Small warehouses and despatch bays wrap mixed pallets where they stand. A turntable or fixed wrapper forces them to carry each load to it, and hand wrapping is slow and hard on the back. They need a mobile pallet stretch wrapping robot. One person walks it to a standing load, attaches the film and starts it. The robot then drives round the load and wraps it from bottom to top, on a plain floor without tracks, tape or marks.

It works among people, indoors, on dry concrete. With a flat battery, one person must still be able to push it away. It is a middle-priced product: buyers compare it with simple turntables, so cost matters, but so do sturdiness and easy repair.

| Subject | Target or limit |
|---|---|
| Volume | 300 a year |
| Load footprint | 600 × 600 to 2,400 × 1,200 mm, outline followed steadily |
| Film band on the load | from 120 mm or lower to 1,900 mm or higher |
| Film roll | 500 mm wide, 250 mm diameter, 75 or 76 mm core, 20 kg |
| Film stretch | at least 200 %, with 23 µm film |
| Film's pull on the load | at most 60 N |
| Lap of a 1,200 × 800 mm pallet | 12 s or less |
| Work per charge | 25 pallets of 16 laps |
| Supply | 24 V on board; charged at 230 V through an IEC 60320 C14 inlet |
| Size while wrapping | 2.5 m long, 1.4 m wide, 2.6 m high |
| Mass without film | at most 400 kg |
| Floor slope | up to 2 % |
| Collision ahead | stops before rigid structure reaches what it touched; pushes with at most 400 N |
| Lifted parts | stop on contact when lowering; do not fall if their drive breaks |
| Safety functions | PL d, ISO 13849-1 |

# The design

**Following a load that gives no signal**

The load stands still and the floor is bare, so the machine must find its way from the load's own sides. One option is two driven wheels steered by speed difference, with a scanner watching the load. That needs a second traction motor and drive, and software that copes with gaps between cartons. At a middle price I prefer to touch the load. A feeler wheel on an arm runs along it, and the arm turns the front wheels directly. A spring steers toward the load and the load pushes back.

The steering spring has 5 mm wire, a 33 mm mean diameter and 37 coils, so its rate is 80,000 × 5⁴ / (8 × 33³ × 37) = 4.7 N/mm. Straight ahead it is stretched 101 mm and pulls 475 N on a 75 mm lever, or 36 N·m. The feeler then stands 328 mm ahead of the kingpin, so it presses the load with about 110 N.

The arm is 30 × 30 × 2.5 mm S355 tube. I allow an 800 N knock from ahead. At 680 mm from the root that is 544 N·m, and 544,000 / 2,300 mm³ gives about 235 MPa against 355. At the right lock the knee lands on a rubber buffer, so a blow does not pass through the kingpin's flats. The kingpin turns in two 30206 taper bearings set by nuts.

This geometry has a price. At 24.6° right the feeler passes dead centre, and beyond that a side parallel to the machine would turn it inward. After the tiller has been used, Start is therefore refused until the load holds the steering short of 22°.

One bought transaxle drives both rear wheels through a differential. Its 39 N·m on wheels of 125 mm radius gives 312 N. With 400 kg, 3 % rolling resistance and 2 % slope I need 400 × 9.81 × 0.05 = 196 N. The motor's 3,000 rpm through 35:1 gives 1.12 m/s. For pushing, a lever in the tail frees the brake.

**Film near the floor and at head height**

A mast amidships would keep the carriage above the batteries. I put the mast over the rear axle, so the carriage can drop behind the tail. Two 30.5 kg batteries, 585 mm ahead of the axle, balance it: 61 × 0.585 = 36 kg·m against about 82 kg × 0.3 = 25 kg·m for carriage, trolley and full roll.

The lift travels 1,546 mm between buffers, and its switches act 20 mm before each. A screw of 4 mm lead would need about 1,050 rpm for 70 mm/s, while a 16 mm core 1.95 m long, in plain end bearings, starts to whip near 510. A chain has no such limit. An 08B loop on 15-tooth sprockets, driven by an 80:1 worm motor with a brake, gives 69 mm/s and 1,200 N; 82 kg asks 804 N. A separate fall arrester, rated for 140 kg, holds the trolley if chain, key or gearbox fails.

The trolley runs on eight acetal-tyred rollers in two channels. The 804 N hangs about 290 mm behind the chain that lifts it, so axles 276 mm apart see 845 N, or 420 N a roller. The mast is folded from 2.66 mm sheet. A cover closes its rear slot but for two 20 mm slits, too narrow for a hand but not for fingers. The trolley's sides run there, so the slits must still be narrowed or screened.

**Stretching the film without dragging the load**

A braked roll is the simplest way to stretch film, but the load's corners must then supply the whole stretching force. At the film motor's 7.5 N·m that is 7.5 / (0.0375 × 0.714) = 280 N, which would topple light cartons and use up most of my traction. So I stretch between two geared rollers inside the carriage. Gears of 56 and 20 teeth, on rollers of 60 and 75 mm, give 2.8 × 1.25 = 3.5 times the surface speed, a stretch of 250 %. Within its swing, a sprung dancer sets the outgoing pull at 15 to 50 N and trims the motor through a sensor.

Threading film round two rollers is awkward, so two idlers sit on a hinged door. The operator lays the gathered film along the rollers, and shutting the door forms the wraps. The bottom plate is 9.53 mm steel, because it carries the roll on an overhang and keeps the rollers' bearings in line.

**Stopping inside its own nose**

The brake gives 4 × 35 / 0.125 = 1,120 N. At 400 kg, more than I expect it to weigh with film, that is 2.8 m/s², so from 1.12 m/s it needs 0.22 m, plus 0.11 m for 0.1 s of delay and 0.02 m to trip: about 0.36 m. That counts on the rear tyres gripping for all 1,120 N while braking takes weight off them. The wheel loads must still be worked out, and the speeds cut if the grip falls short. A foam bumper would have to crush that far and be deeper still. I use a hoop of spring strip, 90 × 1.52 mm, whose nose stands 0.43 m ahead of the upright tiller. Its ends turn on pins, and cams there force safety switches open. Speed falls from 1.12 m/s at 15° of steering to 0.45 m/s at the lock, because the free space shrinks as the tiller swings. A pressure pad under the carriage trips at 3 mm and gives 12 more; the lift stops in 7.

**Making 300 a year**

This volume pays for jigs but for few moulds. Chassis, mast, trolley and carriage are laser-cut and folded S235, MIG welded and powder coated. That asks for open folds, tapped holes in thick plate and clinch nuts in thin sheet. The body's covers are 1.52 mm DC01. Pins and shafts are turned; gears are hobbed in C45 and blackened. Roller treads are cured on their steel cores, and the film roll turns on acetal cones. The tiller's switch housing is the exception: two ABS mouldings with 3 mm walls and 2° of draft, whose tooling 300 sets a year repay slowly. Motors, wheels, bearings, batteries, drives and controls are bought.

The film motor's leads and the carriage's signals run in an energy chain of 60 mm radius inside the mast. They cross one slit in a closed duct to a plug on the carriage. The tiller's cable runs inside its tube.

The chassis is welded upside down on its deck, then takes transaxle, steering and electrics. The mast is completed on the bench, lift included, and bolted down with four M10 screws. The carriage hangs on two horns of the trolley while it is shimmed and screwed, so one fitter with a hoist can exchange it. Batteries, hood, cowl, tiller, bumper and feeler follow. For service the tiller is pulled down and the hood opens 90°.

**Check against the brief**

- Volume: the processes suit 300 a year. Price: not costed, so the comparison with a simple turntable is open.
- Footprint: missed at the small end. I expect steady contact from 1,000 mm square upward and about 96 % of the lap on a 1,200 × 800 mm pallet. Round 800 × 600 and 600 × 600 mm the machine runs mostly on its steering lock, touching for perhaps 20 to 47 % of the lap. Smaller loads need a tighter turn, so a new chassis: is that worth it to the buyer?
- Film band: met at the top. The film leaves the carriage between 96 and 2,102 mm at the limit switches, but it narrows as it stretches, so its lower edge on the load is to be tested against 120 mm. If that edge rises more than 24 mm, the lower buffer and switch cam must be shortened; on the present buffer the pad has 29 mm of air under it.
- Roll: met; the cones are 74 mm and the roll turns free. The lid leaves 129 mm round its axis for a radius of 125, and its width is open above. In the bottom plate 20 kg make 20 × 9.81 × 301 / 5,100 = 12 MPa.
- Stretch: 250 % by gearing, but not shown yet. Torque on 23 µm film is to be tested; I estimate up to 7.2 N·m against 7.5, and 30 µm film can ask more. If it is too much, the motor or the gears must change.
- Pull on the load: to be tested. The dancer's spring gives 50 N at the end of its swing; once the dancer lies on its stop, the pull can rise. So the PLC slows the travel from 20° of the dancer's 30° swing, down to creep speed at 28°. Whether that is soon enough at the load's corners, the test must show.
- Lap: to be tested; I estimate 10.5 s with 0.5 m/s at the lock. The film drive gives 1.03 m/s against 1.12 of travel, so long sides must be wrapped a little slower. With the 0.45 m/s that stopping allows there, the lap can reach 10.5 × 0.5 / 0.45 = 11.7 s. The dancer's slowdown at the corners can add to that, and only 0.3 s is left.
- Charge: to be tested. 16 laps × 11.7 s at 44 A is 2.29 Ah, so 25 pallets take 57 of 100 Ah. But lead-acid gives less than its nominal charge at 44 A, and less again with age. Its data sheet must show 57 Ah at that current, or the batteries must grow.
- Supply: met, 24 V and a C14 inlet.
- Size: met without the feeler's guard, to be checked with it. Length is 2.06 m straight ahead and 2.25 m at the left lock, where the feeler leads; width is 1.25 m and height 2.35 m.
- Mass: to be weighed; I estimate 327 to 372 kg, which would meet the limit.
- Slope: met for traction; 196 N and 60 N of film pull make 256 of 312 N. I estimate tipping at about 14° with the roll at the top.
- Pushing with a flat battery: not shown. Rolling asks 118 N, or 196 N up the slope, and turning the motor through 35:1 adds drag. If that is too heavy, the transaxle needs a way to uncouple.
- Collision: missed at the feeler, which runs outside the hoop, leads it at the left lock and has no contact switch. It needs a sprung guard with a safety switch that reaches further ahead than the feeler runs on. Fixed to the arm, it would turn into the load at corners, so its mounting, and its size within the 2.5 m, are still to be worked out. Behind the hoop, stopping takes 0.36 of 0.43 m straight ahead. At the lock 0.5 m/s would take 0.5² / 5.6 + 0.05 + 0.02 = 0.115 of 0.113 m, so I allow 0.45 m/s there: 0.45² / 5.6 + 0.045 + 0.02 = 0.10 m. With the speed falling evenly from 15°, stopping takes 0.28 of 0.31 m at 22° and 0.18 of 0.20 m at 33°. The hoop should push with about 270 N. All to be tested, on dry floor only.
- Lifted parts: pad and arrester are to be tested. A plate cut 105 mm round the roll's axis would leave the rim of a full roll about 20 mm outside the pad, and contact there would not be sensed. So the bottom plate reaches 130 mm and the pad 128, past the roll's 125. Both also lie under the carriage's plug bracket, photocell and lid. This costs about 2 kg.
- PL d: the stops run on two channels to a controller of that level; to be validated.

**Next**

The model that follows has neither the feeler's guard, screens for the mast's slits nor a chassis for the small loads, and all five points hold up its release:

1. Draw and test the feeler's guard and the slits' screens, and test the pad.
2. Work out the wheel loads, test the stops along the speed curve, then time the lap.
3. Measure the film's stretch, lower edge and pull with the dancer's slowdown at work.
4. Settle the small loads with the buyer.
5. Cost the machine, and measure its charge and the push by hand.

design.py (build123d, millimetres) builds the pieces and their assembly, and ends with product, the parts list, where each made piece names the folder of its shop programs. Its other words: bodies: what moves as one, the first standing still; joins: how the copies of a body hold; joints: a tree, each at 0 in the pose drawn; stops: copies that meet at the end of a range; loops: pins that close a linkage; couples: gears, screws, belts and cables; followers: pushed along until they touch; rolls: how it runs on the floor; springs: their two ends; cables: drawn only; order: each copy with the way it comes from, and how far; show: about six seconds of the product at work; along: threaded on before the wire is fixed; carries: the load of its use; yearly: how many are made in a year; spec: the ratings, loads, sizes and flows of such a product; drives: what moves each axis; tools: tool points with their payload. Part 1 of 6:

FILE: design.py
"""Self-propelled pallet stretch wrapper. +x is forward, +y is left, the origin is on the floor under the rear axle."""
import math
from functools import cache

from build123d import *


# ---- Stock sheet and plate: 16, 12 and 11 gauge, 3/16, 1/4, 5/16, 3/8 and 1/2 inch ----
SKIN, GAUGE12, GAUGE11, PLATE5, PLATE6, PLATE8, PLATE10, PLATE13 = 1.52, 2.66, 3.04, 4.76, 6.35, 7.94, 9.53, 12.7
BEND_R = {SKIN: 2, GAUGE12: 3, GAUGE11: 3.5, PLATE5: 5.5, PLATE6: 8}  # inside radii
CLEAR = {3: 3.4, 4: 4.5, 5: 5.5, 6: 6.6, 8: 9, 10: 11, 12: 13.5}  # ISO 273 medium
CLINCH_HOLE = 6.4  # for a self-clinching nut M5
SUNK_HEAD = 2.24  # ISO 10642: the head, in diameters
BUSH_BORE, BUSH_D, BUSH_FLANGE, JOURNAL = 12, 14, 2, 11.95  # the flanged bushes, and the pins that run in them
PITCH = {3: 0.5, 4: 0.7, 5: 0.8, 6: 1, 8: 1.25, 10: 1.5, 12: 1.75, 20: 2.5}
CIRCLIP = {8: (7.6, 0.9, 0.8), 12: (11.5, 1.1, 1), 20: (19, 1.3, 1.2)}  # DIN 471: groove diameter and width, ring thickness
KEYWAY = {5: (3, 2.3), 6: (3.5, 2.8)}  # DIN 6885: depth in the shaft and in the hub
SIDES = (1, -1)  # left, right
UP, DOWN, FORE, AFT, LEFT, RIGHT = (0, 0, 1), (0, 0, -1), (1, 0, 0), (-1, 0, 0), (0, 1, 0), (0, -1, 0)


def seat(x, y, z, out=UP):
    """A place on a face; its z axis points out of the face."""
    return Plane((x, y, z), x_dir=(0, 1, 0) if abs(out[0]) > 0.9 else (1, 0, 0), z_dir=out).location


def polar(centre, r, angle):
    return (centre[0] + r * math.cos(math.radians(angle)), centre[1] + r * math.sin(math.radians(angle)))


def tan(angle):
    return math.tan(math.radians(angle))


# ---- Body ----
HALF_W, TAIL_X, NOSE_X = 302, -95, 600  # NOSE_X: centre of the round nose
INNER_W = HALF_W - SKIN
SILL_Z, DECK_Z = 60, 338
UNDER_DECK = DECK_Z - PLATE10
HINGE_X, TOP_Z, TOP_FALL, TAIL_R, SEAM = 402, 746, 3, 140, 1
TOP = Location((HINGE_X, 0, TOP_Z), (0, TOP_FALL, 0))  # the sloping top of cowl and hood
WAY_D, BIG_WAY_D, SLOT, DECK_SLOT = 20, 50, (90, 40), (110, 56)  # cable holes
REAR_WALL_X, FRONT_WALL_X, WALL_FLANGE = 184, 580, 40
CHEEK_Y, CHEEK_X, CHEEK_Z = 228, -90, 80
SHELF_Z, SHELF_LEFT_X, SHELF_RIGHT_X, SHELF_R = 265, 725, 765, 88
SHELF_WINDOW, SHELF_WINDOW_Y = (70, 160), 125  # inside the nose box; they save weight
NOSE_BOX_X, NOSE_BOX_Y = 700, 230
BULKHEAD_X, BULKHEAD_Y, BULKHEAD_FLANGE, BULKHEAD_RELIEF = HINGE_X - 3, INNER_W - 4, 30, 12
BAY_X, BAY_Y = (REAR_WALL_X + FRONT_WALL_X) / 2, 170  # the two plates for the electrics
BAYS = {s: Plane((BAY_X, s * BAY_Y, 0), x_dir=(-s, 0, 0), z_dir=(0, s, 0)).location for s in SIDES}
COVER_SCREWS = [seat(x, s * HALF_W, z, (0, s, 0)) for s in SIDES for x in (REAR_WALL_X + 20, FRONT_WALL_X - 20) for z in (86, 196, 306)]
COWL_SCREW_Z = 478
COWL_SCREWS = [seat(x, s * HALF_W, COWL_SCREW_Z + z, (0, s, 0)) for s in SIDES for x, z in ((0, 70), (38, 0), (0, -70), (-38, 0))]
DECK_STOP, GAUGE = TOP * Pos(-138, 240, 0), TOP * Pos(-335, 250, 0)
KEY_SWITCH = seat(258, HALF_W, 425, (0, 1, 0))
DECK_WINDOWS = [(280, 0), (495, 0)]  # the drives' warm air rises through the first
DECK_WAY = (300, -235)  # cable hole
KINGPIN_WINDOW = 160  # in the deck: a straight tool reaches the kingpin's nuts, the stop and the sensor
TAIL_NOTCH = (-30, 190, 305)  # its edge in y, its bottom and its top: a hand reaches the brake's release and the mast's plugs
BRACKET_BACK, INLET_Y = -62, 250  # the cowl's brackets; the right one carries the mains inlet
INLET, INLET_CUT, INLET_WINDOW = seat(BRACKET_BACK, -INLET_Y, COWL_SCREW_Z, AFT), (27.5, 20), (60, 40)  # IEC 60320 C14
INLET_SCREWS = [Pos(u, 0, 3) for u in (-20, 20)]

# ---- Hood ----
HINGE_Y, HINGE_LEAF, HINGE_PIN_Z, HOOD_OPEN = 217, 5, 6.5, 90  # open, it clears the upright tiller
HINGES = [TOP * Pos(0, s * HINGE_Y, 0) for s in SIDES]
LEAF_HOLES = {way: [Pos(way * 23, y, HINGE_LEAF) for y in (-18, 18)] for way in (1, -1)}
COWL_HINGE_SCREWS, HOOD_HINGE_SCREWS = ([h * p for h in HINGES for p in LEAF_HOLES[way]] for way in (-1, 1))
RIB_X, RIB_H = (8, 46), 30
PULLS, PULL_CUT = [seat(496, s * HALF_W, 522, (0, s, 0)) for s in SIDES], (86, 34)
LOCK_X, LOCK_Z, LOCK_CAM = 553, 389, 17  # LOCK_CAM: from the outer face to the cam
LOCKS = [Plane((LOCK_X, s * HALF_W, LOCK_Z), x_dir=DOWN, z_dir=(0, s, 0)).location for s in SIDES]
HOOD_PIVOT = (TOP * Pos(0, 0, HINGE_PIN_Z)).position
STRUT_FOOT, STRUT_HEAD, HOOD_PIN_L, STRUT_PIN_L = Vector(442, 0, 407), Vector(456, 0, 660), 29, 10
STRUT_SHUT = (STRUT_HEAD - STRUT_FOOT).length
STRUT_OPEN = ((STRUT_HEAD - HOOD_PIVOT).rotate(Axis.Y, -HOOD_OPEN) + HOOD_PIVOT - STRUT_FOOT).length
HOOD_PAD_W, HOOD_PAD_H, HOOD_PAD_T = 40, 100, PLATE6
HOOD_PAD = TOP * seat(RIB_X[1] + HOOD_PAD_W / 2, INNER_W, -5 - HOOD_PAD_H / 2, RIGHT)
STRUT_EYE_Y = INNER_W - HOOD_PAD_T - HOOD_PIN_L - 5
STRUT = Plane(STRUT_FOOT + Vector(0, STRUT_EYE_Y, 0), x_dir=(0, 1, 0), z_dir=STRUT_HEAD - STRUT_FOOT).location

# ---- Batteries and charger ----
BATTERY, BATTERY_X, BATTERY_Y = (330, 172, 215), 585, 90  # 8 of air between the blocks, 4 beside each tie rod
BATTERY_Z = DECK_Z + GAUGE11
CLAMP_Z = BATTERY_Z + BATTERY[2]
TIE_Y = BATTERY_Y + BATTERY[1] / 2 + 8
TIE_RODS = [(BATTERY_X, s * TIE_Y) for s in SIDES]
POST_X, POST_Y, POST_D, POST_H = 135, 45, 20, 12  # the M8 terminals, from the middle of a block
PLUS_POST, MINUS_POST, *LINK_POSTS = (Pos(BATTERY_X + u * POST_X, s * (BATTERY_Y - POST_Y), CLAMP_Z + POST_H) for u in (-1, 1) for s in SIDES)
ISOLATOR = seat(BULKHEAD_X, -265, 645, FORE)  # it draws out aft, over the cowl's bracket
CHARGER, EARTH = Pos(520, -235, DECK_Z), Pos(660, -200, DECK_Z)
CHARGER_EARS = [Pos(x, 0, 2) for x in (-100, 100)]

# ---- Traction ----
REAR_D, REAR_W, REAR_Y, HUB_L = 250, 56, 234, 40  # REAR_Y: the wheel's inner face
WHEEL_WASHER, STUD_END = (35, 13, 5), HUB_L + 23  # DIN 6340: it spans the hub's bore and keyway
AXLE_Z = REAR_D / 2
PAD_Z, PAD_Y, PAD_EAR = 160, 185, 20
AXLE_BOLTS = [seat(x, s * PAD_Y, PAD_Z - PAD_EAR, DOWN) for s in SIDES for x in (-34, 34)]
TRACTION_MOTOR = (110, 185)  # x and z of its axis
BRAKE_Y, BRAKE_L, BRAKE_CAM_T, RELEASE_L, RELEASE_RISE, RELEASE_SWING = 173, 30, 8, 195, 8, 12  # raised, the lever frees the wheels
RELEASE = seat(TRACTION_MOTOR[0], BRAKE_Y + BRAKE_L + BRAKE_CAM_T, TRACTION_MOTOR[1], LEFT) * Rot(0, 0, 180 + RELEASE_RISE)
RELEASE_SCREWS = [Pos(u, 0, PLATE5) for u in (-9, 9)]
REAR_WHEELS = [seat(0, s * REAR_Y, AXLE_Z, (0, s, 0)) for s in SIDES]

# ---- Steering, in the yoke's own frame ----
KINGPIN_X, STEER, LOCK = 790, -30, 44  # LOCK: to either side; at the right one the feeler stays on a Euro pallet, and the body clears its corners
STEERING_RANGE = [-LOCK - STEER, LOCK - STEER]
YOKE = Location((KINGPIN_X, 0, 0), (0, 0, STEER))
FRONT_D, FRONT_W, FRONT_Y = 200, 50, 83
FRONT_WHEELS = [YOKE * seat(0, s * FRONT_Y, FRONT_D / 2, (0, s, 0)) for s in SIDES]
YOKE_Y, YOKE_TOP, CHEEK_TOP, UPRIGHT_X = 32, 136, 300, 141  # YOKE_Y: half the width between the cheeks; their uprights flank the tiller
YOKE_WEB_X, YOKE_WEB_Z = 121, (140, 245)  # a web behind the tiller shares the arm's moment between the cheeks
TAPER_T, HOUSING_Z, LEVER_Z, SEAL_ROOM = 17.25, 143, 266.5, 10  # 30206
SEAL_BORE, SEAL_W = 40, 7  # DIN 3760
LOWER_BEARING_Z, UPPER_BEARING_Z = HOUSING_Z + SEAL_ROOM, LEVER_Z - SEAL_ROOM  # their outer faces
HOUSING_D, HOUSING_FLANGE_Z = 78, SHELF_Z - PLATE10 - 12
HOUSING_SCREWS = [seat(*polar((KINGPIN_X, 0), 49, a), HOUSING_FLANGE_Z, DOWN) for a in (45, 135, 225, 315)]
NIPPLE = seat(KINGPIN_X + HOUSING_D / 2, 0, 200, FORE)
LEVER_R, LEVER_W, KINGPIN_FLATS, STOP_R, STOP_D = 75, 30, 21, 70, 16
STOP_LEAD = math.degrees(math.asin((LEVER_W + STOP_D) / 2 / STOP_R))
STEERING_STOP = Pos(*polar((KINGPIN_X, 0), STOP_R, LOCK + STOP_LEAD - 90), SHELF_Z)  # the left lock
SPRING_Z, SPRING_D, SPRING_WIRE, SPRING_LUG_X, SPRING_PIN_D = 300, 38, 5, 385, 12
SPRING_PIN = (YOKE * Pos(0, -LEVER_R, SPRING_Z)).position
SPRING_EYE = Vector(430, SPRING_PIN.Y, SPRING_Z)
SPRING_START, SPRING_END = SPRING_EYE + Vector(8 - SPRING_WIRE / 2, 0, 0), SPRING_PIN + Vector((SPRING_PIN_D + SPRING_WIRE) / 2, 0, 0)  # the hooks lie in the eye and round the pin
SPRING_L = SPRING_END.X - SPRING_START.X
HUB_R, KINGPIN_TOP = 25, LEVER_Z + PLATE13 + 23
MAGNET_H, ENCODER_GAP, ENCODER_D, ENCODER_H, ENCODER_FOOT = 6, 2, 36, 12, 42  # an absolute encoder reads a magnet in the kingpin's end
CORNER_SENSOR = Pos(KINGPIN_X, 0, KINGPIN_TOP + MAGNET_H + ENCODER_GAP + ENCODER_H)
ENCODER_SCREWS = [Pos(0, y, GAUGE11) for y in (-12, 12)]
ENCODER_FOOT_SCREWS = [Pos(KINGPIN_X + x, ENCODER_FOOT + 20, SHELF_Z + GAUGE11) for x in (-10, 10)]
SENSOR_WAY, REAR_WAY = (60, 285), (110, 275)  # y and z of cable holes
SHELF_CLIPS = [seat(745, 96, SHELF_Z - PLATE10, DOWN) * Rot(0, 0, 90), seat(856, 25, SHELF_Z - PLATE10, DOWN)]  # they hold the tiller's cable above the tyres
CLIP_EYE = Pos(11.5, 0, 4.8)

# ---- Tiller ----
TILLER_W, TILLER_D, TILLER_WALL = 50, 30, 2
BOW_R, BOW_X, BOW_Z, BOW_LOW, BOW_HIGH = 1020, 228, 540, 20, 26  # its belly, and the angles below and above it
TILLER_LEAD, TILLER_TAIL, TILLER_DROP = 40, 95, 60  # right down, it passes over the bumper at either lock
BOW_CENTRE = (BOW_X - BOW_R, BOW_Z)
TUBE_BACK, TUBE_UP = 12, 52  # from the pivot to the tube's lower end
FOOT = Pos(BOW_CENTRE[0], 0, BOW_Z) * Rot(0, BOW_LOW, 0) * Pos(BOW_R + TUBE_BACK, 0, -TILLER_LEAD - TUBE_UP)
HEAD = Pos(BOW_CENTRE[0], 0, BOW_Z) * Rot(0, -BOW_HIGH, 0) * Pos(BOW_R, 0, 0)
TILLER_PIN_D, BAR_D, LUG_TAIL, LUG_LAP = 16, 16, 14, 55
YOKE_OUT, PIVOT = YOKE_Y + PLATE6, FOOT * seat(0, 0, 0, (0, 1, 0))
PIN_SCREW = seat(-14, 0, -YOKE_OUT - 4, DOWN)  # it keeps the pin from turning
UPPER_BAR = (FOOT * Pos(-TUBE_BACK - (TILLER_D + BAR_D) / 2, 0, 80)).position
LOWER_BAR = (FOOT * Rot(0, TILLER_DROP, 0) * Pos(-LUG_TAIL - BAR_D / 2, 0, -40)).position
COIL_R, COIL_WIRE, COIL_PITCH, COIL_LEGS = 26, 6, 6.5, (50, 85)
BAR_SPOT = (FOOT.inverse() * Pos(LOWER_BAR)).position
COIL_START = math.degrees(math.atan2(BAR_SPOT.Z, BAR_SPOT.X) - math.acos((COIL_R + (COIL_WIRE + BAR_D) / 2) / BAR_SPOT.length))
MOUTH_SPOT = Vector(TILLER_WALL - TUBE_BACK - TILLER_D / 2, 0, TUBE_UP)  # the long leg bears on the rear wall at the tube's mouth
COIL_LEAN = math.degrees(math.atan2(MOUTH_SPOT.X, MOUTH_SPOT.Z) + math.asin((COIL_R + COIL_WIRE / 2) / MOUTH_SPOT.length))
COIL_TURN = COIL_START + 180 + COIL_LEAN + 6 * 360
COIL_L = COIL_PITCH * COIL_TURN / 360
GRIP_D, GRIP_WALL, GRIP_Y, GRIP_LOW, GRIP_HIGH, GRIP_R = 16, 1.5, 137, -54, 74, 44
HEAD_BACK, HEAD_FRONT, HEAD_W, HEAD_LOW, HEAD_HIGH, HEAD_WALL, HEAD_DRAFT = 38, 26, 104, 16, 112, 3, 2
HEAD_SCREWS = [seat(-HEAD_WALL, s * 36, z, AFT) for s in SIDES for z in (HEAD_LOW + 16, HEAD_HIGH - 16)]
TILLER_BUTTONS = [seat(-HEAD_BACK, s * 34, 52, AFT) for s in SIDES]

# ---- Feeler arm ----
ARM, ARM_WALL, ARM_Z = 30, 2.5, 200
ROOT_X, ROOT_L, ROOT_SWEEP, KNEE_TURN = 145, 264, 16, 47
ROOT = Location((ROOT_X, -YOKE_Y - PLATE6, ARM_Z), (0, 0, -90 - ROOT_SWEEP))
ARM_POST, ARM_POST_L = Pos(ROOT_X - ARM / 2 * tan(ROOT_SWEEP), -YOKE_OUT - ARM / 2, ARM_Z + ARM / 2), CHEEK_TOP - ARM_Z - ARM / 2  # it braces the root on the cheek
KNEE = ROOT * Location((ROOT_L, 0, 0), (0, 0, KNEE_TURN))
KNEE_L, LOW_L, CRANK_L, CRANK_RISE, OUTER_L, SPIGOT, SPIGOT_L = 35, 170, 130, 44, 178, 24, 125
LOW = KNEE * Pos(KNEE_L, 0, 0) * Rot(90, 0, 0)
CRANK = LOW * Location((LOW_L, 0, 0), (0, 0, CRANK_RISE))
OUTER = CRANK * Location((CRANK_L, 0, 0), (0, 0, -CRANK_RISE))
BOSS_W, BOSS_H, ROD_D, ROD_L, SPIGOT_X = 40, 44, 20, 310, 15
BOSS = OUTER * Pos(OUTER_L + BOSS_W / 2, 0, 0) * Rot(-90, 0, 0)
ARM_BOLTS = [seat(x, ARM / 2, 0, (0, 1, 0)) for x in (65, 115)]  # on the knee
ROD_SCREWS = [seat(0, s * (ROD_D / 2 + 12 - 0.025), 0, (0, s, 0)) for s in SIDES]
FEELER_D, FEELER_W, FEELER_HUB, FEELER_Z = 260, 85, 75, 108  # tyre 3.00-4
FEELER = YOKE * Pos(BOSS.position.X, BOSS.position.Y, FEELER_Z)
ARM_BUFFER_D, ARM_BUFFER_H = 40, 40  # the right lock: the arm's knee lies on a buffer, so no blow on the feeler passes through the kingpin's flats
KNEE_FACE = (YOKE * Rot(0, 0, STEERING_RANGE[0]) * KNEE * Pos(0, -ARM / 2, 0)).position
ARM_BUFFER = seat(FRONT_WALL_X, KNEE_FACE.Y + (FRONT_WALL_X + ARM_BUFFER_H - KNEE_FACE.X) * tan(KNEE_TURN - ROOT_SWEEP - 90 - LOCK) + ARM_BUFFER_D / 2, ARM_Z, FORE)

# ---- Bumper: the band's ends turn on two upright pins, and a cam on each drives a safety switch open ----
BAND_H, BAND_T, BAND_X, BAND_R, BAND_FLARE, BAND_END = 90, SKIN, 1135, 325, 4, 720  # pressed in 360 at the nose, it pushes back with 270 N and bears 1050 MPa
BAND_FREE, BAND_SWING = 4, 65  # its ends are bent in further than they sit, so each cam lies on its bracket with 2 N m
BAND_KINK = polar((BAND_X, 0), BAND_R, 90 + BAND_FLARE)[0] - (polar((0, 0), BAND_R, 90 + BAND_FLARE)[1] - INNER_W) / tan(BAND_FLARE)
SWITCH_Z = SILL_Z + PLATE6
BAND_Z = SWITCH_Z + BUSH_FLANGE
LUG_Z = BAND_Z + BAND_H + BUSH_FLANGE + 1  # 1 of end play
BRACKET_X, BRACKET_TOP, WALL_CORNER = 712, LUG_Z + PLATE6, BEND_R[PLATE5] + PLATE5
BRACKET_ROOT = FRONT_WALL_X - WALL_CORNER + math.sqrt(WALL_CORNER**2 - (WALL_CORNER - PLATE6) ** 2)  # it butts on the front wall's bend
BRACKET_BOLTS = [seat(FRONT_WALL_X + PLATE6, -248, SILL_Z + z, FORE) for z in (20, 82)]
SWITCH_WAY = (215, 110)  # y and z of the holes for the bumper's cables
FRONT_WAYS = [SENSOR_WAY, SWITCH_WAY, (-SWITCH_WAY[0], SWITCH_WAY[1])]
KNUCKLE_X, KNUCKLE_R, LEAF_L, LEFT_PIN_D = 754, 11, 46, 20
KNUCKLE_Y = INNER_W - PLATE6 - KNUCKLE_R
KNUCKLES = [Pos(KNUCKLE_X, s * KNUCKLE_Y) for s in SIDES]
BAND_BOLTS = [seat(732, s * (INNER_W + BAND_T), BAND_Z + z, (0, s, 0)) for s in SIDES for z in (15, BAND_H - 15)]
SWITCH_H, SWITCH_L = 24, 47
SWITCH_HOLES = [Pos(0, y, SWITCH_H) for y in (-10, 10)]
PLUNGER, PLUNGER_L, PLUNGER_TRAVEL = seat(SWITCH_L, 0, SWITCH_H / 2, FORE), 19, 4
TRIP_ANGLE, TRIP_R, TRIP_LIFT, TRIP_EDGE, BAND_CAM_Z = 240, 75, 4.5, 8, BAND_Z + 2  # 50 N and 20 mm at the nose turn the cams 4 degrees and force the contacts open
BUMPER_SWITCH = Rot(0, 0, TRIP_ANGLE + 180) * Pos(-TRIP_R - PLUNGER_L - SWITCH_L, 0)  # seen from the left pin
BAND_STOP = Rot(0, 0, TRIP_ANGLE + BAND_SWING) * Pos(42, TRIP_EDGE + STOP_D / 2)
BUMPER_SWITCHES, BAND_STOPS = ([pin * Location((p.position.X, s * p.position.Y, SWITCH_Z), (0, 0, s * (TRIP_ANGLE + 180))) for s, pin in zip(SIDES, KNUCKLES)] for p in (BUMPER_SWITCH, BAND_STOP))

# ---- Mast and lift ----
MAST_X, MAST_Y, MAST_TOP, MAST_BEVEL, SLOT_Y = 103, 116, 2340, 18, 52
MAST_Z, MAST_IN = DECK_Z + PLATE10, MAST_Y - GAUGE12
CAP_T = PLATE6  # the cap carries both runs of the chain, 4 kN at the lift's peak
UNDER_CAP = MAST_TOP - CAP_T
MAST_BOLTS = [Pos(x, s * 142, MAST_Z) for s in SIDES for x in (-68, 112)]
CAP_SCREWS = [seat(x, s * MAST_Y, MAST_TOP - 24, (0, s, 0)) for s in SIDES for x in (-65, 55)]
COVER_Y, COVER_DEPTH, TAB_X, TAB_W, TAB_H = 32, 22, GAUGE12 - MAST_X, 52, 36  # the slot cover leaves two slits, too narrow for a hand
TABS = [Pos(TAB_X, 0, z) for z in (MAST_Z + TAB_H / 2, MAST_TOP - TAB_H / 2)]
TAB_HOLES = [seat(-GAUGE12, y, 0, AFT) for y in (-15, 15)]
SLOT_SCREWS = [tab * hole for tab in TABS for hole in TAB_HOLES]
RAIL_X, RAIL_W, RAIL_H, RAIL_WALL, RAIL_L = -67, 50, 25, 3, 1945
CHAIN_X, LIFT_Z, CHAIN_PITCH, CHAIN_LINKS, TEETH = 20, 430, 12.7, 304, 15  # 08B-1
CHAIN_R, CHAIN_H = CHAIN_PITCH / 2 / math.sin(math.pi / TEETH), 11.8
CHAIN_RUN = (CHAIN_LINKS - TEETH) / 2 * CHAIN_PITCH
LIFT = Plane((CHAIN_X, 0, LIFT_Z), x_dir=AFT, z_dir=(0, 1, 0)).location  # its y axis points up
IDLER = LIFT * Pos(0, CHAIN_RUN, 0)
PAD_FACE = MAST_Y + PLATE10
GEARBOX_SCREWS = [Pos(u, v, PAD_FACE + 8) for u, v in ((50, 50), (50, -50), (-50, -54))]
PILLOW_SCREWS = [seat(u, 0, -PAD_FACE - 12, DOWN) for u in (-45, 45)]
TENSION_Y, JACK_Y = 36, 16  # two screws draw the top sprocket up and two lock it, all from above the cap
TENSION_SCREWS = [Pos(CHAIN_X, s * TENSION_Y, MAST_TOP) for s in SIDES]
JACK_SCREWS = [Pos(CHAIN_X, s * JACK_Y, LIFT_Z + CHAIN_RUN + r + 70) for s, r in zip(SIDES, (10, 12))]  # their tips bear on its pin
ARRESTER, ARRESTER_D, ARRESTER_W = Pos(32, -78, UNDER_CAP), 90, 44  # it catches the carriage if chain, key or gearbox fails
ARRESTER_SCREWS = [Pos(x, 0, CAP_T) for x in (-25, 25)]
ROPE_X, ROPE_Y = -8, -64
BUFFER_X, BUFFER_H = -52, 50
FOOT_WAY = (55, 70)  # cable hole
CARRIER_Y, CARRIER_W, CARRIER_T, CARRIER_END_L, CARRIER_Z = 50, 40, 19, 40, 1390  # the energy chain, and the height of its fixed end
FIXED_END = Pos(MAST_X - GAUGE12 - PLATE8, CARRIER_Y, CARRIER_Z)
END_HOLES = {way: [seat(way * 4, -CARRIER_W / 2 - 5.5, z, (way, 0, 0)) for z in (-10, -30)] for way in (1, -1)}

# ---- Trolley and carriage; heights count from the lower end of the door's shaft ----
CARRIAGE_Z = 963
CARRIAGE = Pos(0, 0, CARRIAGE_Z)
TROLLEY_LOW, TROLLEY_HIGH, TROLLEY_Y, WEB_BACK = 340, 680, 40, -57
LIFT_RANGE = [MAST_Z + BUFFER_H - TROLLEY_LOW - CARRIAGE_Z, UNDER_CAP - BUFFER_H - TROLLEY_HIGH - CARRIAGE_Z]
ROLLER_D, MAIN_ROLLER_Y, MAIN_ROLLER_Z, SIDE_ROLLER_Z = 43, 96, (372, 648), (420, 600)
SIDE_ROLLER_Y = MAST_IN - RAIL_WALL - ROLLER_D / 2 - 0.4
MAIN_ROLLERS = [seat(RAIL_X, s * MAIN_ROLLER_Y, z, (0, s, 0)) for s in SIDES for z in MAIN_ROLLER_Z]
SIDE_PINS = [seat(WEB_BACK - 6, s * SIDE_ROLLER_Y, z, AFT) for s in SIDES for z in SIDE_ROLLER_Z]
TROLLEY_ROLLERS = MAIN_ROLLERS + SIDE_PINS
WEB_FRONT = WEB_BACK + PLATE10
LIMIT_Y, LIMIT_IN, LIMIT_RUN, LIMIT_RAMP = -27, 35, 20, 25  # a cam presses each switch from the side, LIMIT_RUN before the buffer, and lets it run on
LIMITS = [Plane((WEB_FRONT, LIMIT_Y, z), x_dir=RIGHT, z_dir=FORE).location for z in (TROLLEY_LOW + LIMIT_IN, TROLLEY_HIGH - LIMIT_IN)]
PLUNGER_TIP = (LIMITS[0] * PLUNGER * Pos(0, 0, PLUNGER_L)).position
LIMIT_CAMS = [Location((PLUNGER_TIP.X, PLUNGER_TIP.Y + PLUNGER_TRAVEL, z), (0, turn, 0)) for z, turn in ((MAST_Z, 0), (UNDER_CAP, 180))]
INNER_LINK, OUTER_LINK, LINK_T, LINK_PIN, TAB_OUT, TAB_Y = 11.3, 11.43, 1.6, 4.45, 8.9, 12.7  # ISO 606 08B-1 with attachment K2: over the inner plates, between the outer ones
LINK_PITCHES = 82.5  # above the drive sprocket
ANCHOR_Z, ANCHOR_W, ANCHOR_H = LIFT_Z + LINK_PITCHES * CHAIN_PITCH - CARRIAGE_Z, 36, 40
LINK = Pos(CHAIN_X - CHAIN_R, 0, ANCHOR_Z)  # the connecting link, in the chain's rear run
ANCHOR_SCREWS = [seat(LINK_T - TAB_OUT, s * TAB_Y, u * CHAIN_PITCH / 2, FORE) for s in SIDES for u in SIDES]  # they are driven on the bench
ANCHOR_BOLTS = [seat(WEB_BACK, 0, ANCHOR_Z + z, AFT) for z in (-10, 10)]  # a straight driver reaches them through the mast's slot
MOVING_END, ROPE_EYE = Pos(WEB_FRONT, CARRIER_Y, 555), seat(ROPE_X, ROPE_Y, 520, RIGHT)
WAY_Y, WAY_Z, WINDOW_X = (COVER_Y + SLOT_Y) / 2, 440, -141  # the cables cross the left slit in a closed duct, and leave by a window in the trolley's side
DUCT_W, DUCT_H, DUCT_WALL, DUCT_L = 15, 40, 1.5, 65
DUCT = seat(WEB_FRONT + 3, WAY_Y, WAY_Z, FORE)
DUCT_ENDS = [DUCT, DUCT * seat(0, 0, -DUCT_L, DOWN)]
LEDGE_Z, HORN_X, HORN_H, EAR_TOP = 500, -147, 16, 335  # the carriage hangs on the trolley's two horns while its screws go in
EAR_Y, EAR_X = TROLLEY_Y + PLATE10 + SKIN, -112  # the ears go on with room to spare, and shims take it up
EAR_SCREWS = [seat(-135, s * (EAR_Y + PLATE6), z, (0, s, 0)) for s in SIDES for z in (150, 210, 270)]
BACK_X, BACK_Y, PLATE_Y, TOP_PLATE_Z, LID_Z, LID_H = -163, 138, 163, 535, 607, 76
DRIVE_Z = TOP_PLATE_Z + PLATE6
TRAY_T = PLATE10  # the bottom plate carries the roll on its overhang and keeps the rollers' bearings in line
UNDER_TRAY = PLATE6 - TRAY_T
LID_X, LID_Y = -159, 167
LID_REAR = [(-385, -LID_Y), (-385, -66), (-332, -5), (-332, 90), (-385, LID_Y)]  # it keeps clear of a roll of 250
SPINDLE, TRAY_R, SPINDLE_D, CONE_D = (-464, 40), 130, 20, 74  # TRAY_R: past a full roll's 125; CONE_D: for film cores of 75 and 76
LOWER_CONE, UPPER_CONE = (PLATE6 + 3, 118), (378, 456)
MODULE, SLOW_TEETH, FAST_TEETH, MIDDLE_TEETH, GEAR_W, GEAR_L = 2, 56, 20, 46, 16, 30  # the motor carries a second fast gear
MIDDLE, SLOW_ANGLE, FAST_ANGLE, MOTOR_ANGLE = (-275, -4), 87, -73, 6  # all three mesh with the middle gear, so both rollers turn clockwise
SLOW, FAST, FILM_MOTOR = (polar(MIDDLE, MODULE * (MIDDLE_TEETH + teeth) / 2, a) for teeth, a in ((SLOW_TEETH, SLOW_ANGLE), (FAST_TEETH, FAST_ANGLE), (FAST_TEETH, MOTOR_ANGLE)))
SLOW_D, FAST_D, CORE_D, CORE_WALL, ROLLER_LOW, ROLLER_L = 60, 75, 50, 3, 14, 512  # 56 / 20 x 75 / 60 = 3.5: the film is stretched by 250 %, to 350 % of its length
GEAR_Z, CUP_DEPTH, WAVE_H = DRIVE_Z + 11, 11, 1.6  # the upper bearings float under wave washers
CUPS = [seat(*c, z, out) for c in (SLOW, FAST) for z, out in ((UNDER_TRAY, DOWN), (DRIVE_Z, UP))]
CUP_HOLES = [Pos(*polar((0, 0), 26, a), 5) for a in (0, 120, 240)]
CUP_SCREWS = [c * h for c in CUPS for h in CUP_HOLES]
FILM_MOTOR_SCREWS = [Pos(*polar(FILM_MOTOR, 32, MOTOR_ANGLE + a), DRIVE_Z) for a in (45, 135, 225, 315)]
# With the door open, the gathered film is laid from the roll's left side along the front of both rollers, below the motor. Shutting the door carries its two idlers in behind them,
# which wraps each roller by more than half a turn. From the fast roller the film runs round the dancer's idler to the exit idler.
EXIT, SWING, IDLER_D, IDLER_L = (-322, -150), 60, 32, 500
DANCER_REST, DANCER_SWING = 62, 30  # the film's pull turns it clockwise
DANCER = Location((-367, -118, 0), (0, 0, DANCER_REST))
DOOR, DOOR_SWING = Pos(-347, 150, 0), 135
ENTRY_R, ENTRY_ANGLE, GATE_R, GATE_ANGLE = 44, -50, 142, -75  # the door's idlers swing past the slow roller, one on each side
SWING_LOW, SWING_HIGH, SWING_W, SWING_SEAT = 10, 520, 24, 14  # undersides of the two arms
IDLER_Z = (SWING_LOW + PLATE6 + SWING_HIGH) / 2
SWUNG = [DANCER * Pos(SWING, 0), DOOR * Pos(*polar((0, 0), GATE_R, GATE_ANGLE)), DOOR * Pos(*polar((0, 0), ENTRY_R, ENTRY_ANGLE))]
IDLERS = [p * Pos(0, 0, IDLER_Z) for p in (Pos(*EXIT), *SWUNG)]
IDLER_SCREWS = [seat(*EXIT, UNDER_TRAY, DOWN), seat(*EXIT, DRIVE_Z)] + [p * seat(0, 0, z, out) for p in SWUNG for z, out in ((SWING_LOW, DOWN), (SWING_HIGH + PLATE6, UP))]  # countersunk
GUARD_W, GUARD_HOLE, GUARD_PITCH, GUARD_HOLES = 38, 22, 41, 12
GUARDS, GUARD_SCREW = [Location((-381, -86, 0), (0, 0, -90)), Pos(-362, -162, 0)], Pos(0, 24, DRIVE_Z)
BACK_TAB = (52, 120)  # the top plate lies on a tab at each side of the motor
TOP_PLATE_SCREWS = [Pos(BACK_X - 20, s * y, DRIVE_Z) for s in SIDES for y in (BACK_TAB[0] + 13, BACK_TAB[1] - 13)]
POSTS = [Pos(x, y, DRIVE_Z) for x, y in ((-345, -45), (-200, 148), (-200, -148))]
CAM_R, CAM_W, CAM_Z = 60, 16, DRIVE_Z + 1
DANCER_CAM = Pos(DANCER.position.X, DANCER.position.Y, CAM_Z)
CAM_STOPS = [DANCER_CAM * Rot(0, 0, -a) * Pos(36, s * (CAM_W / 2 + 5), -1) for a, s in zip((0, DANCER_SWING), SIDES)]
DOOR_STOP = DOOR * Rot(0, 0, DOOR_SWING) * Pos(24, SWING_W / 2 + GAUGE11 + 5, PLATE6)
CAM_PIN, CAM_POST, CAM_SPRING_Z = DANCER_CAM * Pos(CAM_R, 0, -1), Pos(*MIDDLE, DRIVE_Z), 46  # CAM_SPRING_Z: above the top plate
DANCER_SPRING_D, DANCER_WIRE, CAM_PIN_D, HOOK_ROOT = 25, 2.8, 8, 6  # the dancer's swing spans 15 to 50 N of film tension; the hooks bear 580 MPa at most
CAM_SPRING_L = (CAM_POST.position - CAM_PIN.position).length + HOOK_ROOT + DANCER_WIRE
CROSS_PIN = seat(0, 10, PLATE10 / 2, (0, 1, 0))
DANCER_SENSOR = DANCER_CAM * Rot(0, 0, -10) * Pos(0, 20.5, -1)  # the cam's hub comes from 3 to 1.5 off its face
STILE_X, STILE_Y, STILE_LEG, STILE_TIP = BACK_X + 1.5, DOOR.position.Y + SWING_W / 2, 24, 108  # its inner faces; it shuts round the back's left edge
DOOR_LATCH, LATCH_PIN, LATCH_TRAVEL, LATCH_THREAD = seat(STILE_X, 122, 240, FORE), 6, 6, 20  # its pin holds the door against 400 N of the film's pull
LATCH_SLOT = (11, LATCH_PIN + 1.5)  # upright, so the pin finds it with a full roll or none
CATCH_Z, CATCH_H, ACTUATOR_H, CATCH_W, CATCH_GAP = 400, 13, 17, 14, 3  # the door's switch on the back, and its coded magnet on the stile
DOOR_CATCH, DOOR_MAGNET = (Plane((x, BACK_Y + s * (CATCH_W + CATCH_GAP) / 2, CATCH_Z), x_dir=UP, z_dir=AFT).location for x, s in ((BACK_X - GAUGE11, -1), (STILE_X, 1)))
PHOTOCELL = seat(-134, -EAR_Y - 18, 568, RIGHT)  # on the hanger, above the film and ahead of its exit
SIDE_GUARD_X = -274
SIDE_GUARD_SCREWS = [seat(STILE_X - 16, STILE_Y - SKIN, IDLER_Z + z, RIGHT) for z in (-225, 0, 225)]
PAD_T, PAD_POCKET, CLIP_H = 25, 8.5, 12  # the pad under the carriage trips at 3 and gives 12 more; the lift stops in 7
BACK_WAY, BACK_WAY_D, PLATE_WAY = seat(BACK_X, 82, 292, FORE), 30, (-206, -122)  # cable holes
PAD_WAY = (BACK_X - GAUGE11 - CLIP_H, BACK_WAY.position.Y)
CABLE_CLIPS = [seat(BACK_X - GAUGE11, PAD_WAY[1], 150, AFT), *[seat(BACK_X - GAUGE11, y, BACK_WAY.position.Z, AFT) * Rot(0, 0, 90) for y in (28, -70)],
               seat(BACK_X - GAUGE11, PLATE_WAY[1] + 4, 440, AFT), seat(BACK_X, 70, 400, FORE), Location((-270, -112, DRIVE_Z), (0, 0, 65))]  # they keep the leads off the film and the gears
SENSOR_HOLES = [Pos(x, 0) for x in (-8, 8)]

# ---- Panel box; u runs aft along its face, v up ----
PANEL_W, PANEL_H, PANEL_D, PANEL_Z, PANEL_R = 208, 440, 104, 1480, 20
PANEL = Plane((0, MAST_Y, PANEL_Z), x_dir=AFT, z_dir=(0, 1, 0)).location
SCREEN, SCREEN_CUT = Pos(0, 110, PANEL_D), (182, 138)
KNOBS = [Pos(u, -12, PANEL_D) for u in (-65, 0, 65)]
BUTTONS = [Pos(u, -72, PANEL_D) for u in (-55, 55)]
PANEL_STOP, CONTROL_L = Pos(0, -134, PANEL_D), 44  # CONTROL_L: behind the face
BUZZER = seat(0, PANEL_H / 2, 56, (0, 1, 0))  # in the top of the box
BASE_SCREWS = [Pos(u, v, GAUGE11) for u in (-60, 20) for v in (-180, 180)]
PANEL_SCREWS = [seat(u, s * PANEL_H / 2, 22, (0, s, 0)) for u in (-70, 70) for s in SIDES]
PANEL_WAY, PANEL_STRIP = Pos(-55, -140, GAUGE11), Pos(10, -102, GAUGE11)

# ---- Electrics, on their two plates ----
DIN_RAIL = BAYS[1] * Pos(0, 245, 0)
RAIL_SCREWS = [Pos(u, 0, 1) for u in (-142, 142)]
BOARD, BOARD_L, BOARD_W, BOARD_T, BOARD_POST = BAYS[1] * Pos(-70, 125, 0), 100, 64, 1.6, 10
CONTROL_SLOTS, POWER_SLOTS = [(85, 130)], [(60, 295), (-110, 295)]
BOARD_TERMINALS = [(-25, 24), (0, 24), (25, -24), (0, -24), (25, 24)]  # supply, safety controller, contactor, brake, PLC
BOARD_HOLES = [(u * (BOARD_L / 2 - 5), v * (BOARD_W / 2 - 5)) for u in SIDES for v in SIDES]
DRIVES = [BAYS[-1] * Pos(u, v, 0) for u, v in ((-92, 115), (-92, 225), (38, 115))]  # traction, lift, film
DRIVE_EARS = [Pos(u, 0, 4) for u in (-54, 54)]
CONTACTOR, FUSE = BAYS[-1] * Pos(20, 225, 0), BAYS[-1] * Pos(111, 225, 0)  # FUSE: that of the control supply
SMALL_EARS = [Pos(u, 0, 4) for u in (-36, 36)]
POWER_NECK, SIGNAL_NECK, NECK_L, POWER_PLUG_L, SIGNAL_PLUG_L = 32, 22, 18, 50, 42  # keyed plugs on their panel sockets
CARRIAGE_PLUG, MAST_PLUG = Pos(-131, 112, EAR_TOP + GAUGE11), seat(REAR_WALL_X, 50, 288, AFT)  # the carriage's stands in the open beside the left ear, and pulls upward
PANEL_PLUG, TILLER_PLUG, COWL_PLUG = seat(REAR_WALL_X, 0, 288, AFT), seat(FRONT_WALL_X, 35, 225, FORE), Pos(300, 235, DECK_Z)


# ---- Modelling helpers ----
def level(z):
    return Plane.XY.offset(z)


def side(y):
    """A sketch in x and z; it extrudes toward -y."""
    return Plane.XZ.offset(-y)


def across(x):
    """A sketch in y and z; it extrudes toward +x."""
    return Plane.YZ.offset(x)


def top_z(x, below=0):
    return TOP_Z - (x - HINGE_X) * tan(TOP_FALL) - below / math.cos(math.radians(TOP_FALL))


def outline(*corners):
    """A face from its corners (x, y), or (x, y, radius) where they are rounded."""
    points, ends, edges = [Vector(c[:2]) for c in corners], [], []
    for k, corner in enumerate(corners):
        here = points[k]
        if len(corner) < 3:
            ends.append((here, None, here))
            continue
        back, on = (points[k - 1] - here).normalized(), (points[(k + 1) % len(points)] - here).normalized()
        half = math.radians(back.get_angle(on)) / 2
        leg = corner[2] / math.tan(half)
        ends.append((here + back * leg, here + (back + on).normalized() * (corner[2] / math.sin(half) - corner[2]), here + on * leg))
    for (start, middle, end), following in zip(ends, ends[1:] + ends[:1]):
        if middle is not None:
            edges.append(Edge.make_three_point_arc(start, middle, end))
        if (following[0] - end).length > 1e-6:
            edges.append(Edge.make_line(end, following[0]))
    face = Face(Wire(edges))
    return face if face.normal_at().Z > 0 else -face


def folded(t, *corners):
    """The section of a folded sheet. The corners lie on one face, with the metal on their left; a third number is an inside radius."""
    points = [Vector(c[:2]) for c in corners]
    lefts = [Vector(a.Y - b.Y, b.X - a.X).normalized() for a, b in zip(points, points[1:])]
    near, far = [corners[0]], [tuple(points[0] + lefts[0] * t)[:2]]
    for corner, here, a, b in zip(corners[1:], points[1:], lefts, lefts[1:]):
        r, turns_left = corner[2] if len(corner) > 2 else BEND_R[t], a.cross(b).Z > 0
        near.append((here.X, here.Y, r + t * turns_left))
        far.append((*tuple(here + (a + b) * (t / (1 + a.dot(b))))[:2], r + t * (not turns_left)))
    return outline(*near, corners[-1], tuple(points[-1] + lefts[-1] * t)[:2], *far[::-1])


def block(x0, x1, y0, y1, z0, z1, mode=Mode.ADD):
    with Locations(((x0 + x1) / 2, (y0 + y1) / 2, (z0 + z1) / 2)):
        Box(abs(x1 - x0), abs(y1 - y0), abs(z1 - z0), mode=mode)


def boss(places, d, z0, z1, mode=Mode.ADD):
    """A cylinder from z0 to z1 along the axis of each place."""
    with Locations(*[p * Pos(0, 0, (z0 + z1) / 2) for p in places]):
        Cylinder(d / 2, abs(z1 - z0), mode=mode)


def drill(places, d, depth=30):
    boss(places, d, -depth, 0.5, Mode.SUBTRACT)


def countersink(places, d):
    with Locations(*places):
        CounterSinkHole(CLEAR[d] / 2, SUNK_HEAD * d / 2, PLATE10, 90)


def hexagon(flats, z0, z1, mode=Mode.ADD):
    extrude(Pos(0, 0, z0) * outline(*[polar((0, 0), flats / math.sqrt(3), 60 * k) for k in range(6)]), amount=z1 - z0, mode=mode)


def steps(z, *lengths, edge=0.5, inside=False):
    """A turned contour as (diameter, z): it starts at z, each step is (diameter, where it ends), and free edges are chamfered."""
    way, points = -1 if inside else 1, []
    for k, (d, end) in enumerate(lengths):
        opens, closes = k == 0 or way * (d - lengths[k - 1][0]) > 0, k == len(lengths) - 1 or way * (d - lengths[k + 1][0]) > 0
        points += [(d - 2 * way * edge, z), (d, z + edge)] if opens else [(d, z)]
        points += [(d, end - edge), (d - 2 * way * edge, end)] if closes else [(d, end)]
        z = end
    return points


def section(outer, inner=None):
    """Half the section of a turned piece, for a sketch on Plane.XZ."""
    inner = inner or [(0, outer[0][1]), (0, outer[-1][1])]
    return outline(*[(d / 2, z) for d, z in [*outer, *inner[::-1]]])


def groove(d, z, way=1):
    """A circlip's groove in a shaft of d; its loaded flank is at z and it runs on along way."""
    root, width, _ = CIRCLIP[d]
    return (root, d, min(z, z + way * width), width)


def cut_grooves(grooves):
    for root, d, z, width in grooves:
        revolve(Plane.XZ * outline((root / 2, z), (d / 2 + 1, z), (d / 2 + 1, z + width), (root / 2, z + width)), Axis.Z, mode=Mode.SUBTRACT)


def key_shape(width, length):
    r = width / 2
    return outline((-r, -length / 2, r), (r, -length / 2, r), (r, length / 2, r), (-r, length / 2, r))


def key_seat(d, width, z):
    """The floor of a keyway on the +x side of a shaft along z."""
    return Plane((d / 2 - KEYWAY[width][0], 0, z), x_dir=(0, 1, 0), z_dir=FORE).location


def cut_keyway(d, width, length, z):
    extrude(key_seat(d, width, z) * key_shape(width, length), amount=width, mode=Mode.SUBTRACT)


def cut_keyed_bore(d, width, z0, z1):
    boss([HERE], d, z0, z1, Mode.SUBTRACT)
    block(0, d / 2 + KEYWAY[width][1], -width / 2, width / 2, z0, z1, Mode.SUBTRACT)


HERE = Location()


# ---- Chassis: laser-cut plate, MIG welded in a jig where the covers hide it ----
def make_deck():
    with BuildPart() as deck:
        with BuildSketch(level(UNDER_DECK)):
            add(outline((TAIL_X, -HALF_W, 3), (NOSE_X + HALF_W, -HALF_W, HALF_W), (NOSE_X + HALF_W, HALF_W, HALF_W), (TAIL_X, HALF_W, 3)))
            with Locations(DECK_WAY):
                SlotOverall(*DECK_SLOT, mode=Mode.SUBTRACT)
            with Locations((KINGPIN_X, 0)):
                Circle(KINGPIN_WINDOW / 2, mode=Mode.SUBTRACT)
            with Locations(FOOT_WAY):
                Circle(30, mode=Mode.SUBTRACT)
            with Locations(*DECK_WINDOWS):
                RectangleRounded(130, 280, 30, mode=Mode.SUBTRACT)
            with Locations((25, -35)):  # the mast's foot covers it
                RectangleRounded(130, 120, 30, mode=Mode.SUBTRACT)
        extrude(amount=PLATE10)
        drill(MAST_BOLTS, 10)
        drill([COWL_PLUG], SIGNAL_NECK + 0.3)
        drill([Pos(*p, DECK_Z) for p in TIE_RODS], 8)
        drill([CHARGER * p for p in CHARGER_EARS] + [EARTH], 6)
    return deck.part


def make_axle_cheek():
    with BuildPart() as cheek:
        with BuildSketch(side(PLATE6 / 2)):
            add(outline((CHEEK_X, CHEEK_Z), (-27, CHEEK_Z, 3), (-27, AXLE_Z + 27, 27), (27, AXLE_Z + 27, 27), (27, CHEEK_Z, 3), (REAR_WALL_X, CHEEK_Z), (REAR_WALL_X, UNDER_DECK), (CHEEK_X, UNDER_DECK)))
            with Locations(TRACTION_MOTOR):
                Circle(18, mode=Mode.SUBTRACT)  # a driver reaches the release lever's screws
        extrude(amount=PLATE6)
    return cheek.part


def make_tail_plate():
    half, (edge, low, high) = CHEEK_Y - PLATE6, TAIL_NOTCH
    with BuildPart() as plate:
        with BuildSketch(across(CHEEK_X)):
            add(outline((-half, CHEEK_Z), (half, CHEEK_Z), (half, low), (edge, low, 20), (edge, high, 20), (half, high), (half, UNDER_DECK), (-half, UNDER_DECK)))
        extrude(amount=PLATE5)
    return plate.part


def make_release_lever():
    """It turns the brake's release cam from the tail."""
    with BuildPart() as lever:
        with BuildSketch(side(12)):
            add(folded(PLATE5, (-18, 0), (RELEASE_L, 0), (RELEASE_L, -45)))
        extrude(amount=24)
        drill(RELEASE_SCREWS, CLEAR[5])
    return lever.part


def make_axle_pad():
    with BuildPart() as pad:
        with BuildSketch(level(PAD_Z)):
            half = CHEEK_Y - PLATE6 - PAD_Y
            add(outline((CHEEK_X + PLATE5, -half), (52, -half, 4), (52, half, 4), (CHEEK_X + PLATE5, half)))
        extrude(amount=PLATE10)
        drill([Pos(0, -PAD_Y, 0) * p for p in AXLE_BOLTS[:2]], 10, 40)
    return pad.part


def cross_wall(x, way, ways, holes):
    """A wall across the chassis; its flanges point along way and take the side covers' screws."""
    tip = x + way * WALL_FLANGE
    with BuildPart() as wall:
        with BuildSketch(level(SILL_Z)):
            add(folded(PLATE5, (tip, way * INNER_W), (x, way * INNER_W), (x, -way * INNER_W), (tip, -way * INNER_W)))
        extrude(amount=UNDER_DECK - SILL_Z)
        drill(COVER_SCREWS, 5, 12)
        for d, places in holes.items():
            drill(places, d, 12)
        for y, z, d in ways:
            boss([seat(x, y, z, FORE)], d, -10, 10, Mode.SUBTRACT)
    return wall.part


def make_rear_wall():
    return cross_wall(REAR_WALL_X, 1, [(*REAR_WAY, BIG_WAY_D)], {POWER_NECK + 0.3: [MAST_PLUG], SIGNAL_NECK + 0.3: [PANEL_PLUG]})

def make_front_wall():
    return cross_wall(FRONT_WALL_X, -1, [(SPRING_EYE.Y, SPRING_Z - 2, 52), *[(*p, WAY_D) for p in FRONT_WAYS]], {CLEAR[8]: BRACKET_BOLTS, 8: [ARM_BUFFER], SIGNAL_NECK + 0.3: [TILLER_PLUG]})


def make_floor_plate():
    with BuildPart() as floor:
        with BuildSketch(level(SILL_Z)):
            with Locations((BAY_X, 0)):
                RectangleRounded(FRONT_WALL_X - REAR_WALL_X - 2 * PLATE5, 2 * (INNER_W - PLATE5), 8)
                RectangleRounded(310, 270, 30, mode=Mode.SUBTRACT)  # a hand reaches the steering spring's eye
        extrude(amount=PLATE5)
    return floor.part


def bay_plate(tapped, ways):
    """An upright plate for the electrics, in its own frame."""
    low = SILL_Z + PLATE5
    with BuildPart() as plate:
        with BuildSketch(level(-PLATE5)):
            with Locations((0, (low + UNDER_DECK) / 2)):
                Rectangle(FRONT_WALL_X - REAR_WALL_X - 2 * PLATE5, UNDER_DECK - low)
            with Locations(*ways):
                SlotOverall(*SLOT, mode=Mode.SUBTRACT)
        extrude(amount=PLATE5)
        for d, places in tapped.items():
            drill(places, d)
    return plate.part


def make_control_plate():
    own = BAYS[1].inverse()
    return bay_plate({4: [own * DIN_RAIL * p for p in RAIL_SCREWS], 3: [own * BOARD * Pos(*p) for p in BOARD_HOLES]}, CONTROL_SLOTS)


def make_power_plate():
    own = BAYS[-1].inverse()
    return bay_plate({5: [own * d * p for d in DRIVES for p in DRIVE_EARS] + [own * d * p for d in (CONTACTOR, FUSE) for p in SMALL_EARS]}, POWER_SLOTS)


def make_shelf():
    with BuildPart() as shelf:
        with BuildSketch(level(SHELF_Z - PLATE10)):
            add(outline((FRONT_WALL_X, -HALF_W), (SHELF_RIGHT_X, -HALF_W, 5), (SHELF_RIGHT_X, -SHELF_R - 40, 20), (KINGPIN_X + SHELF_R, -SHELF_R + 25, 40),
                        (KINGPIN_X + SHELF_R, SHELF_R - 25, 40), (SHELF_LEFT_X, SHELF_R + 30, 20), (SHELF_LEFT_X, KNUCKLE_Y - 30, 10),
                        (KNUCKLE_X + 19, KNUCKLE_Y - 17, 15), (KNUCKLE_X + 19, HALF_W, 15), (FRONT_WALL_X, HALF_W)))
            with Locations(*[((FRONT_WALL_X + NOSE_BOX_X - PLATE5) / 2, s * SHELF_WINDOW_Y) for s in SIDES]):
                RectangleRounded(*SHELF_WINDOW, 25, mode=Mode.SUBTRACT)
            with Locations((KINGPIN_X, 0)):
                Circle(HOUSING_D / 2 + 0.25, mode=Mode.SUBTRACT)
            with Locations((SHELF_RIGHT_X, -KNUCKLE_Y)):
                SlotCenterToCenter(2 * (SHELF_RIGHT_X - KNUCKLE_X), BUSH_D, mode=Mode.SUBTRACT)  # the bumper's right pin goes in through it
        extrude(amount=PLATE10)
        drill(HOUSING_SCREWS, 8)
        drill([STEERING_STOP], 10)
        drill(SHELF_CLIPS, 5)
        drill(ENCODER_FOOT_SCREWS, 4)
        drill([KNUCKLES[0] * Pos(0, 0, SHELF_Z)], LEFT_PIN_D + 0.5)
    return shelf.part


def make_nose_box():
    with BuildPart() as box:
        with BuildSketch(level(SHELF_Z)):
            add(folded(PLATE5, (FRONT_WALL_X, -NOSE_BOX_Y), (NOSE_BOX_X, -NOSE_BOX_Y), (NOSE_BOX_X, NOSE_BOX_Y), (FRONT_WALL_X, NOSE_BOX_Y)))
        extrude(amount=UNDER_DECK - SHELF_Z)
        with BuildSketch(across(NOSE_BOX_X)):
            with Locations((SPRING_EYE.Y, SPRING_Z - 3)):
                SlotOverall(76, 46)  # the steering spring swings in it
            with Locations(SENSOR_WAY):
                Circle(10)
        extrude(amount=-PLATE5, mode=Mode.SUBTRACT)
    return box.part


def make_left_bracket():
    with BuildPart() as bracket:
        with BuildSketch(side(INNER_W)):
            add(outline((BRACKET_ROOT, SILL_Z), (BRACKET_X, SILL_Z), (BRACKET_X, BRACKET_TOP, 4), (SHELF_LEFT_X, BRACKET_TOP, 3), (SHELF_LEFT_X, SHELF_Z - PLATE10), (BRACKET_ROOT, SHELF_Z - PLATE10)))
        extrude(amount=PLATE6)
    return bracket.part


def make_right_bracket():
    """It stays low, and goes on after the yoke: the feeler arm swings over it."""
    with BuildPart() as bracket:
        with BuildSketch(level(SILL_Z)):
            add(folded(PLATE6, (FRONT_WALL_X, -232), (FRONT_WALL_X, -INNER_W), (BRACKET_X, -INNER_W)))
        extrude(amount=BRACKET_TOP - SILL_Z)
        drill(BRACKET_BOLTS, CLEAR[8])
    return bracket.part


def make_spring_lug():
    with BuildPart() as lug:
        with BuildSketch(across(-PLATE10)):
            add(outline((-35, UNDER_DECK - SPRING_Z), (-20, -20, 8), (20, -20, 8), (35, UNDER_DECK - SPRING_Z)))
            Circle(CLEAR[10] / 2, mode=Mode.SUBTRACT)
        extrude(amount=PLATE10)
    return lug.part
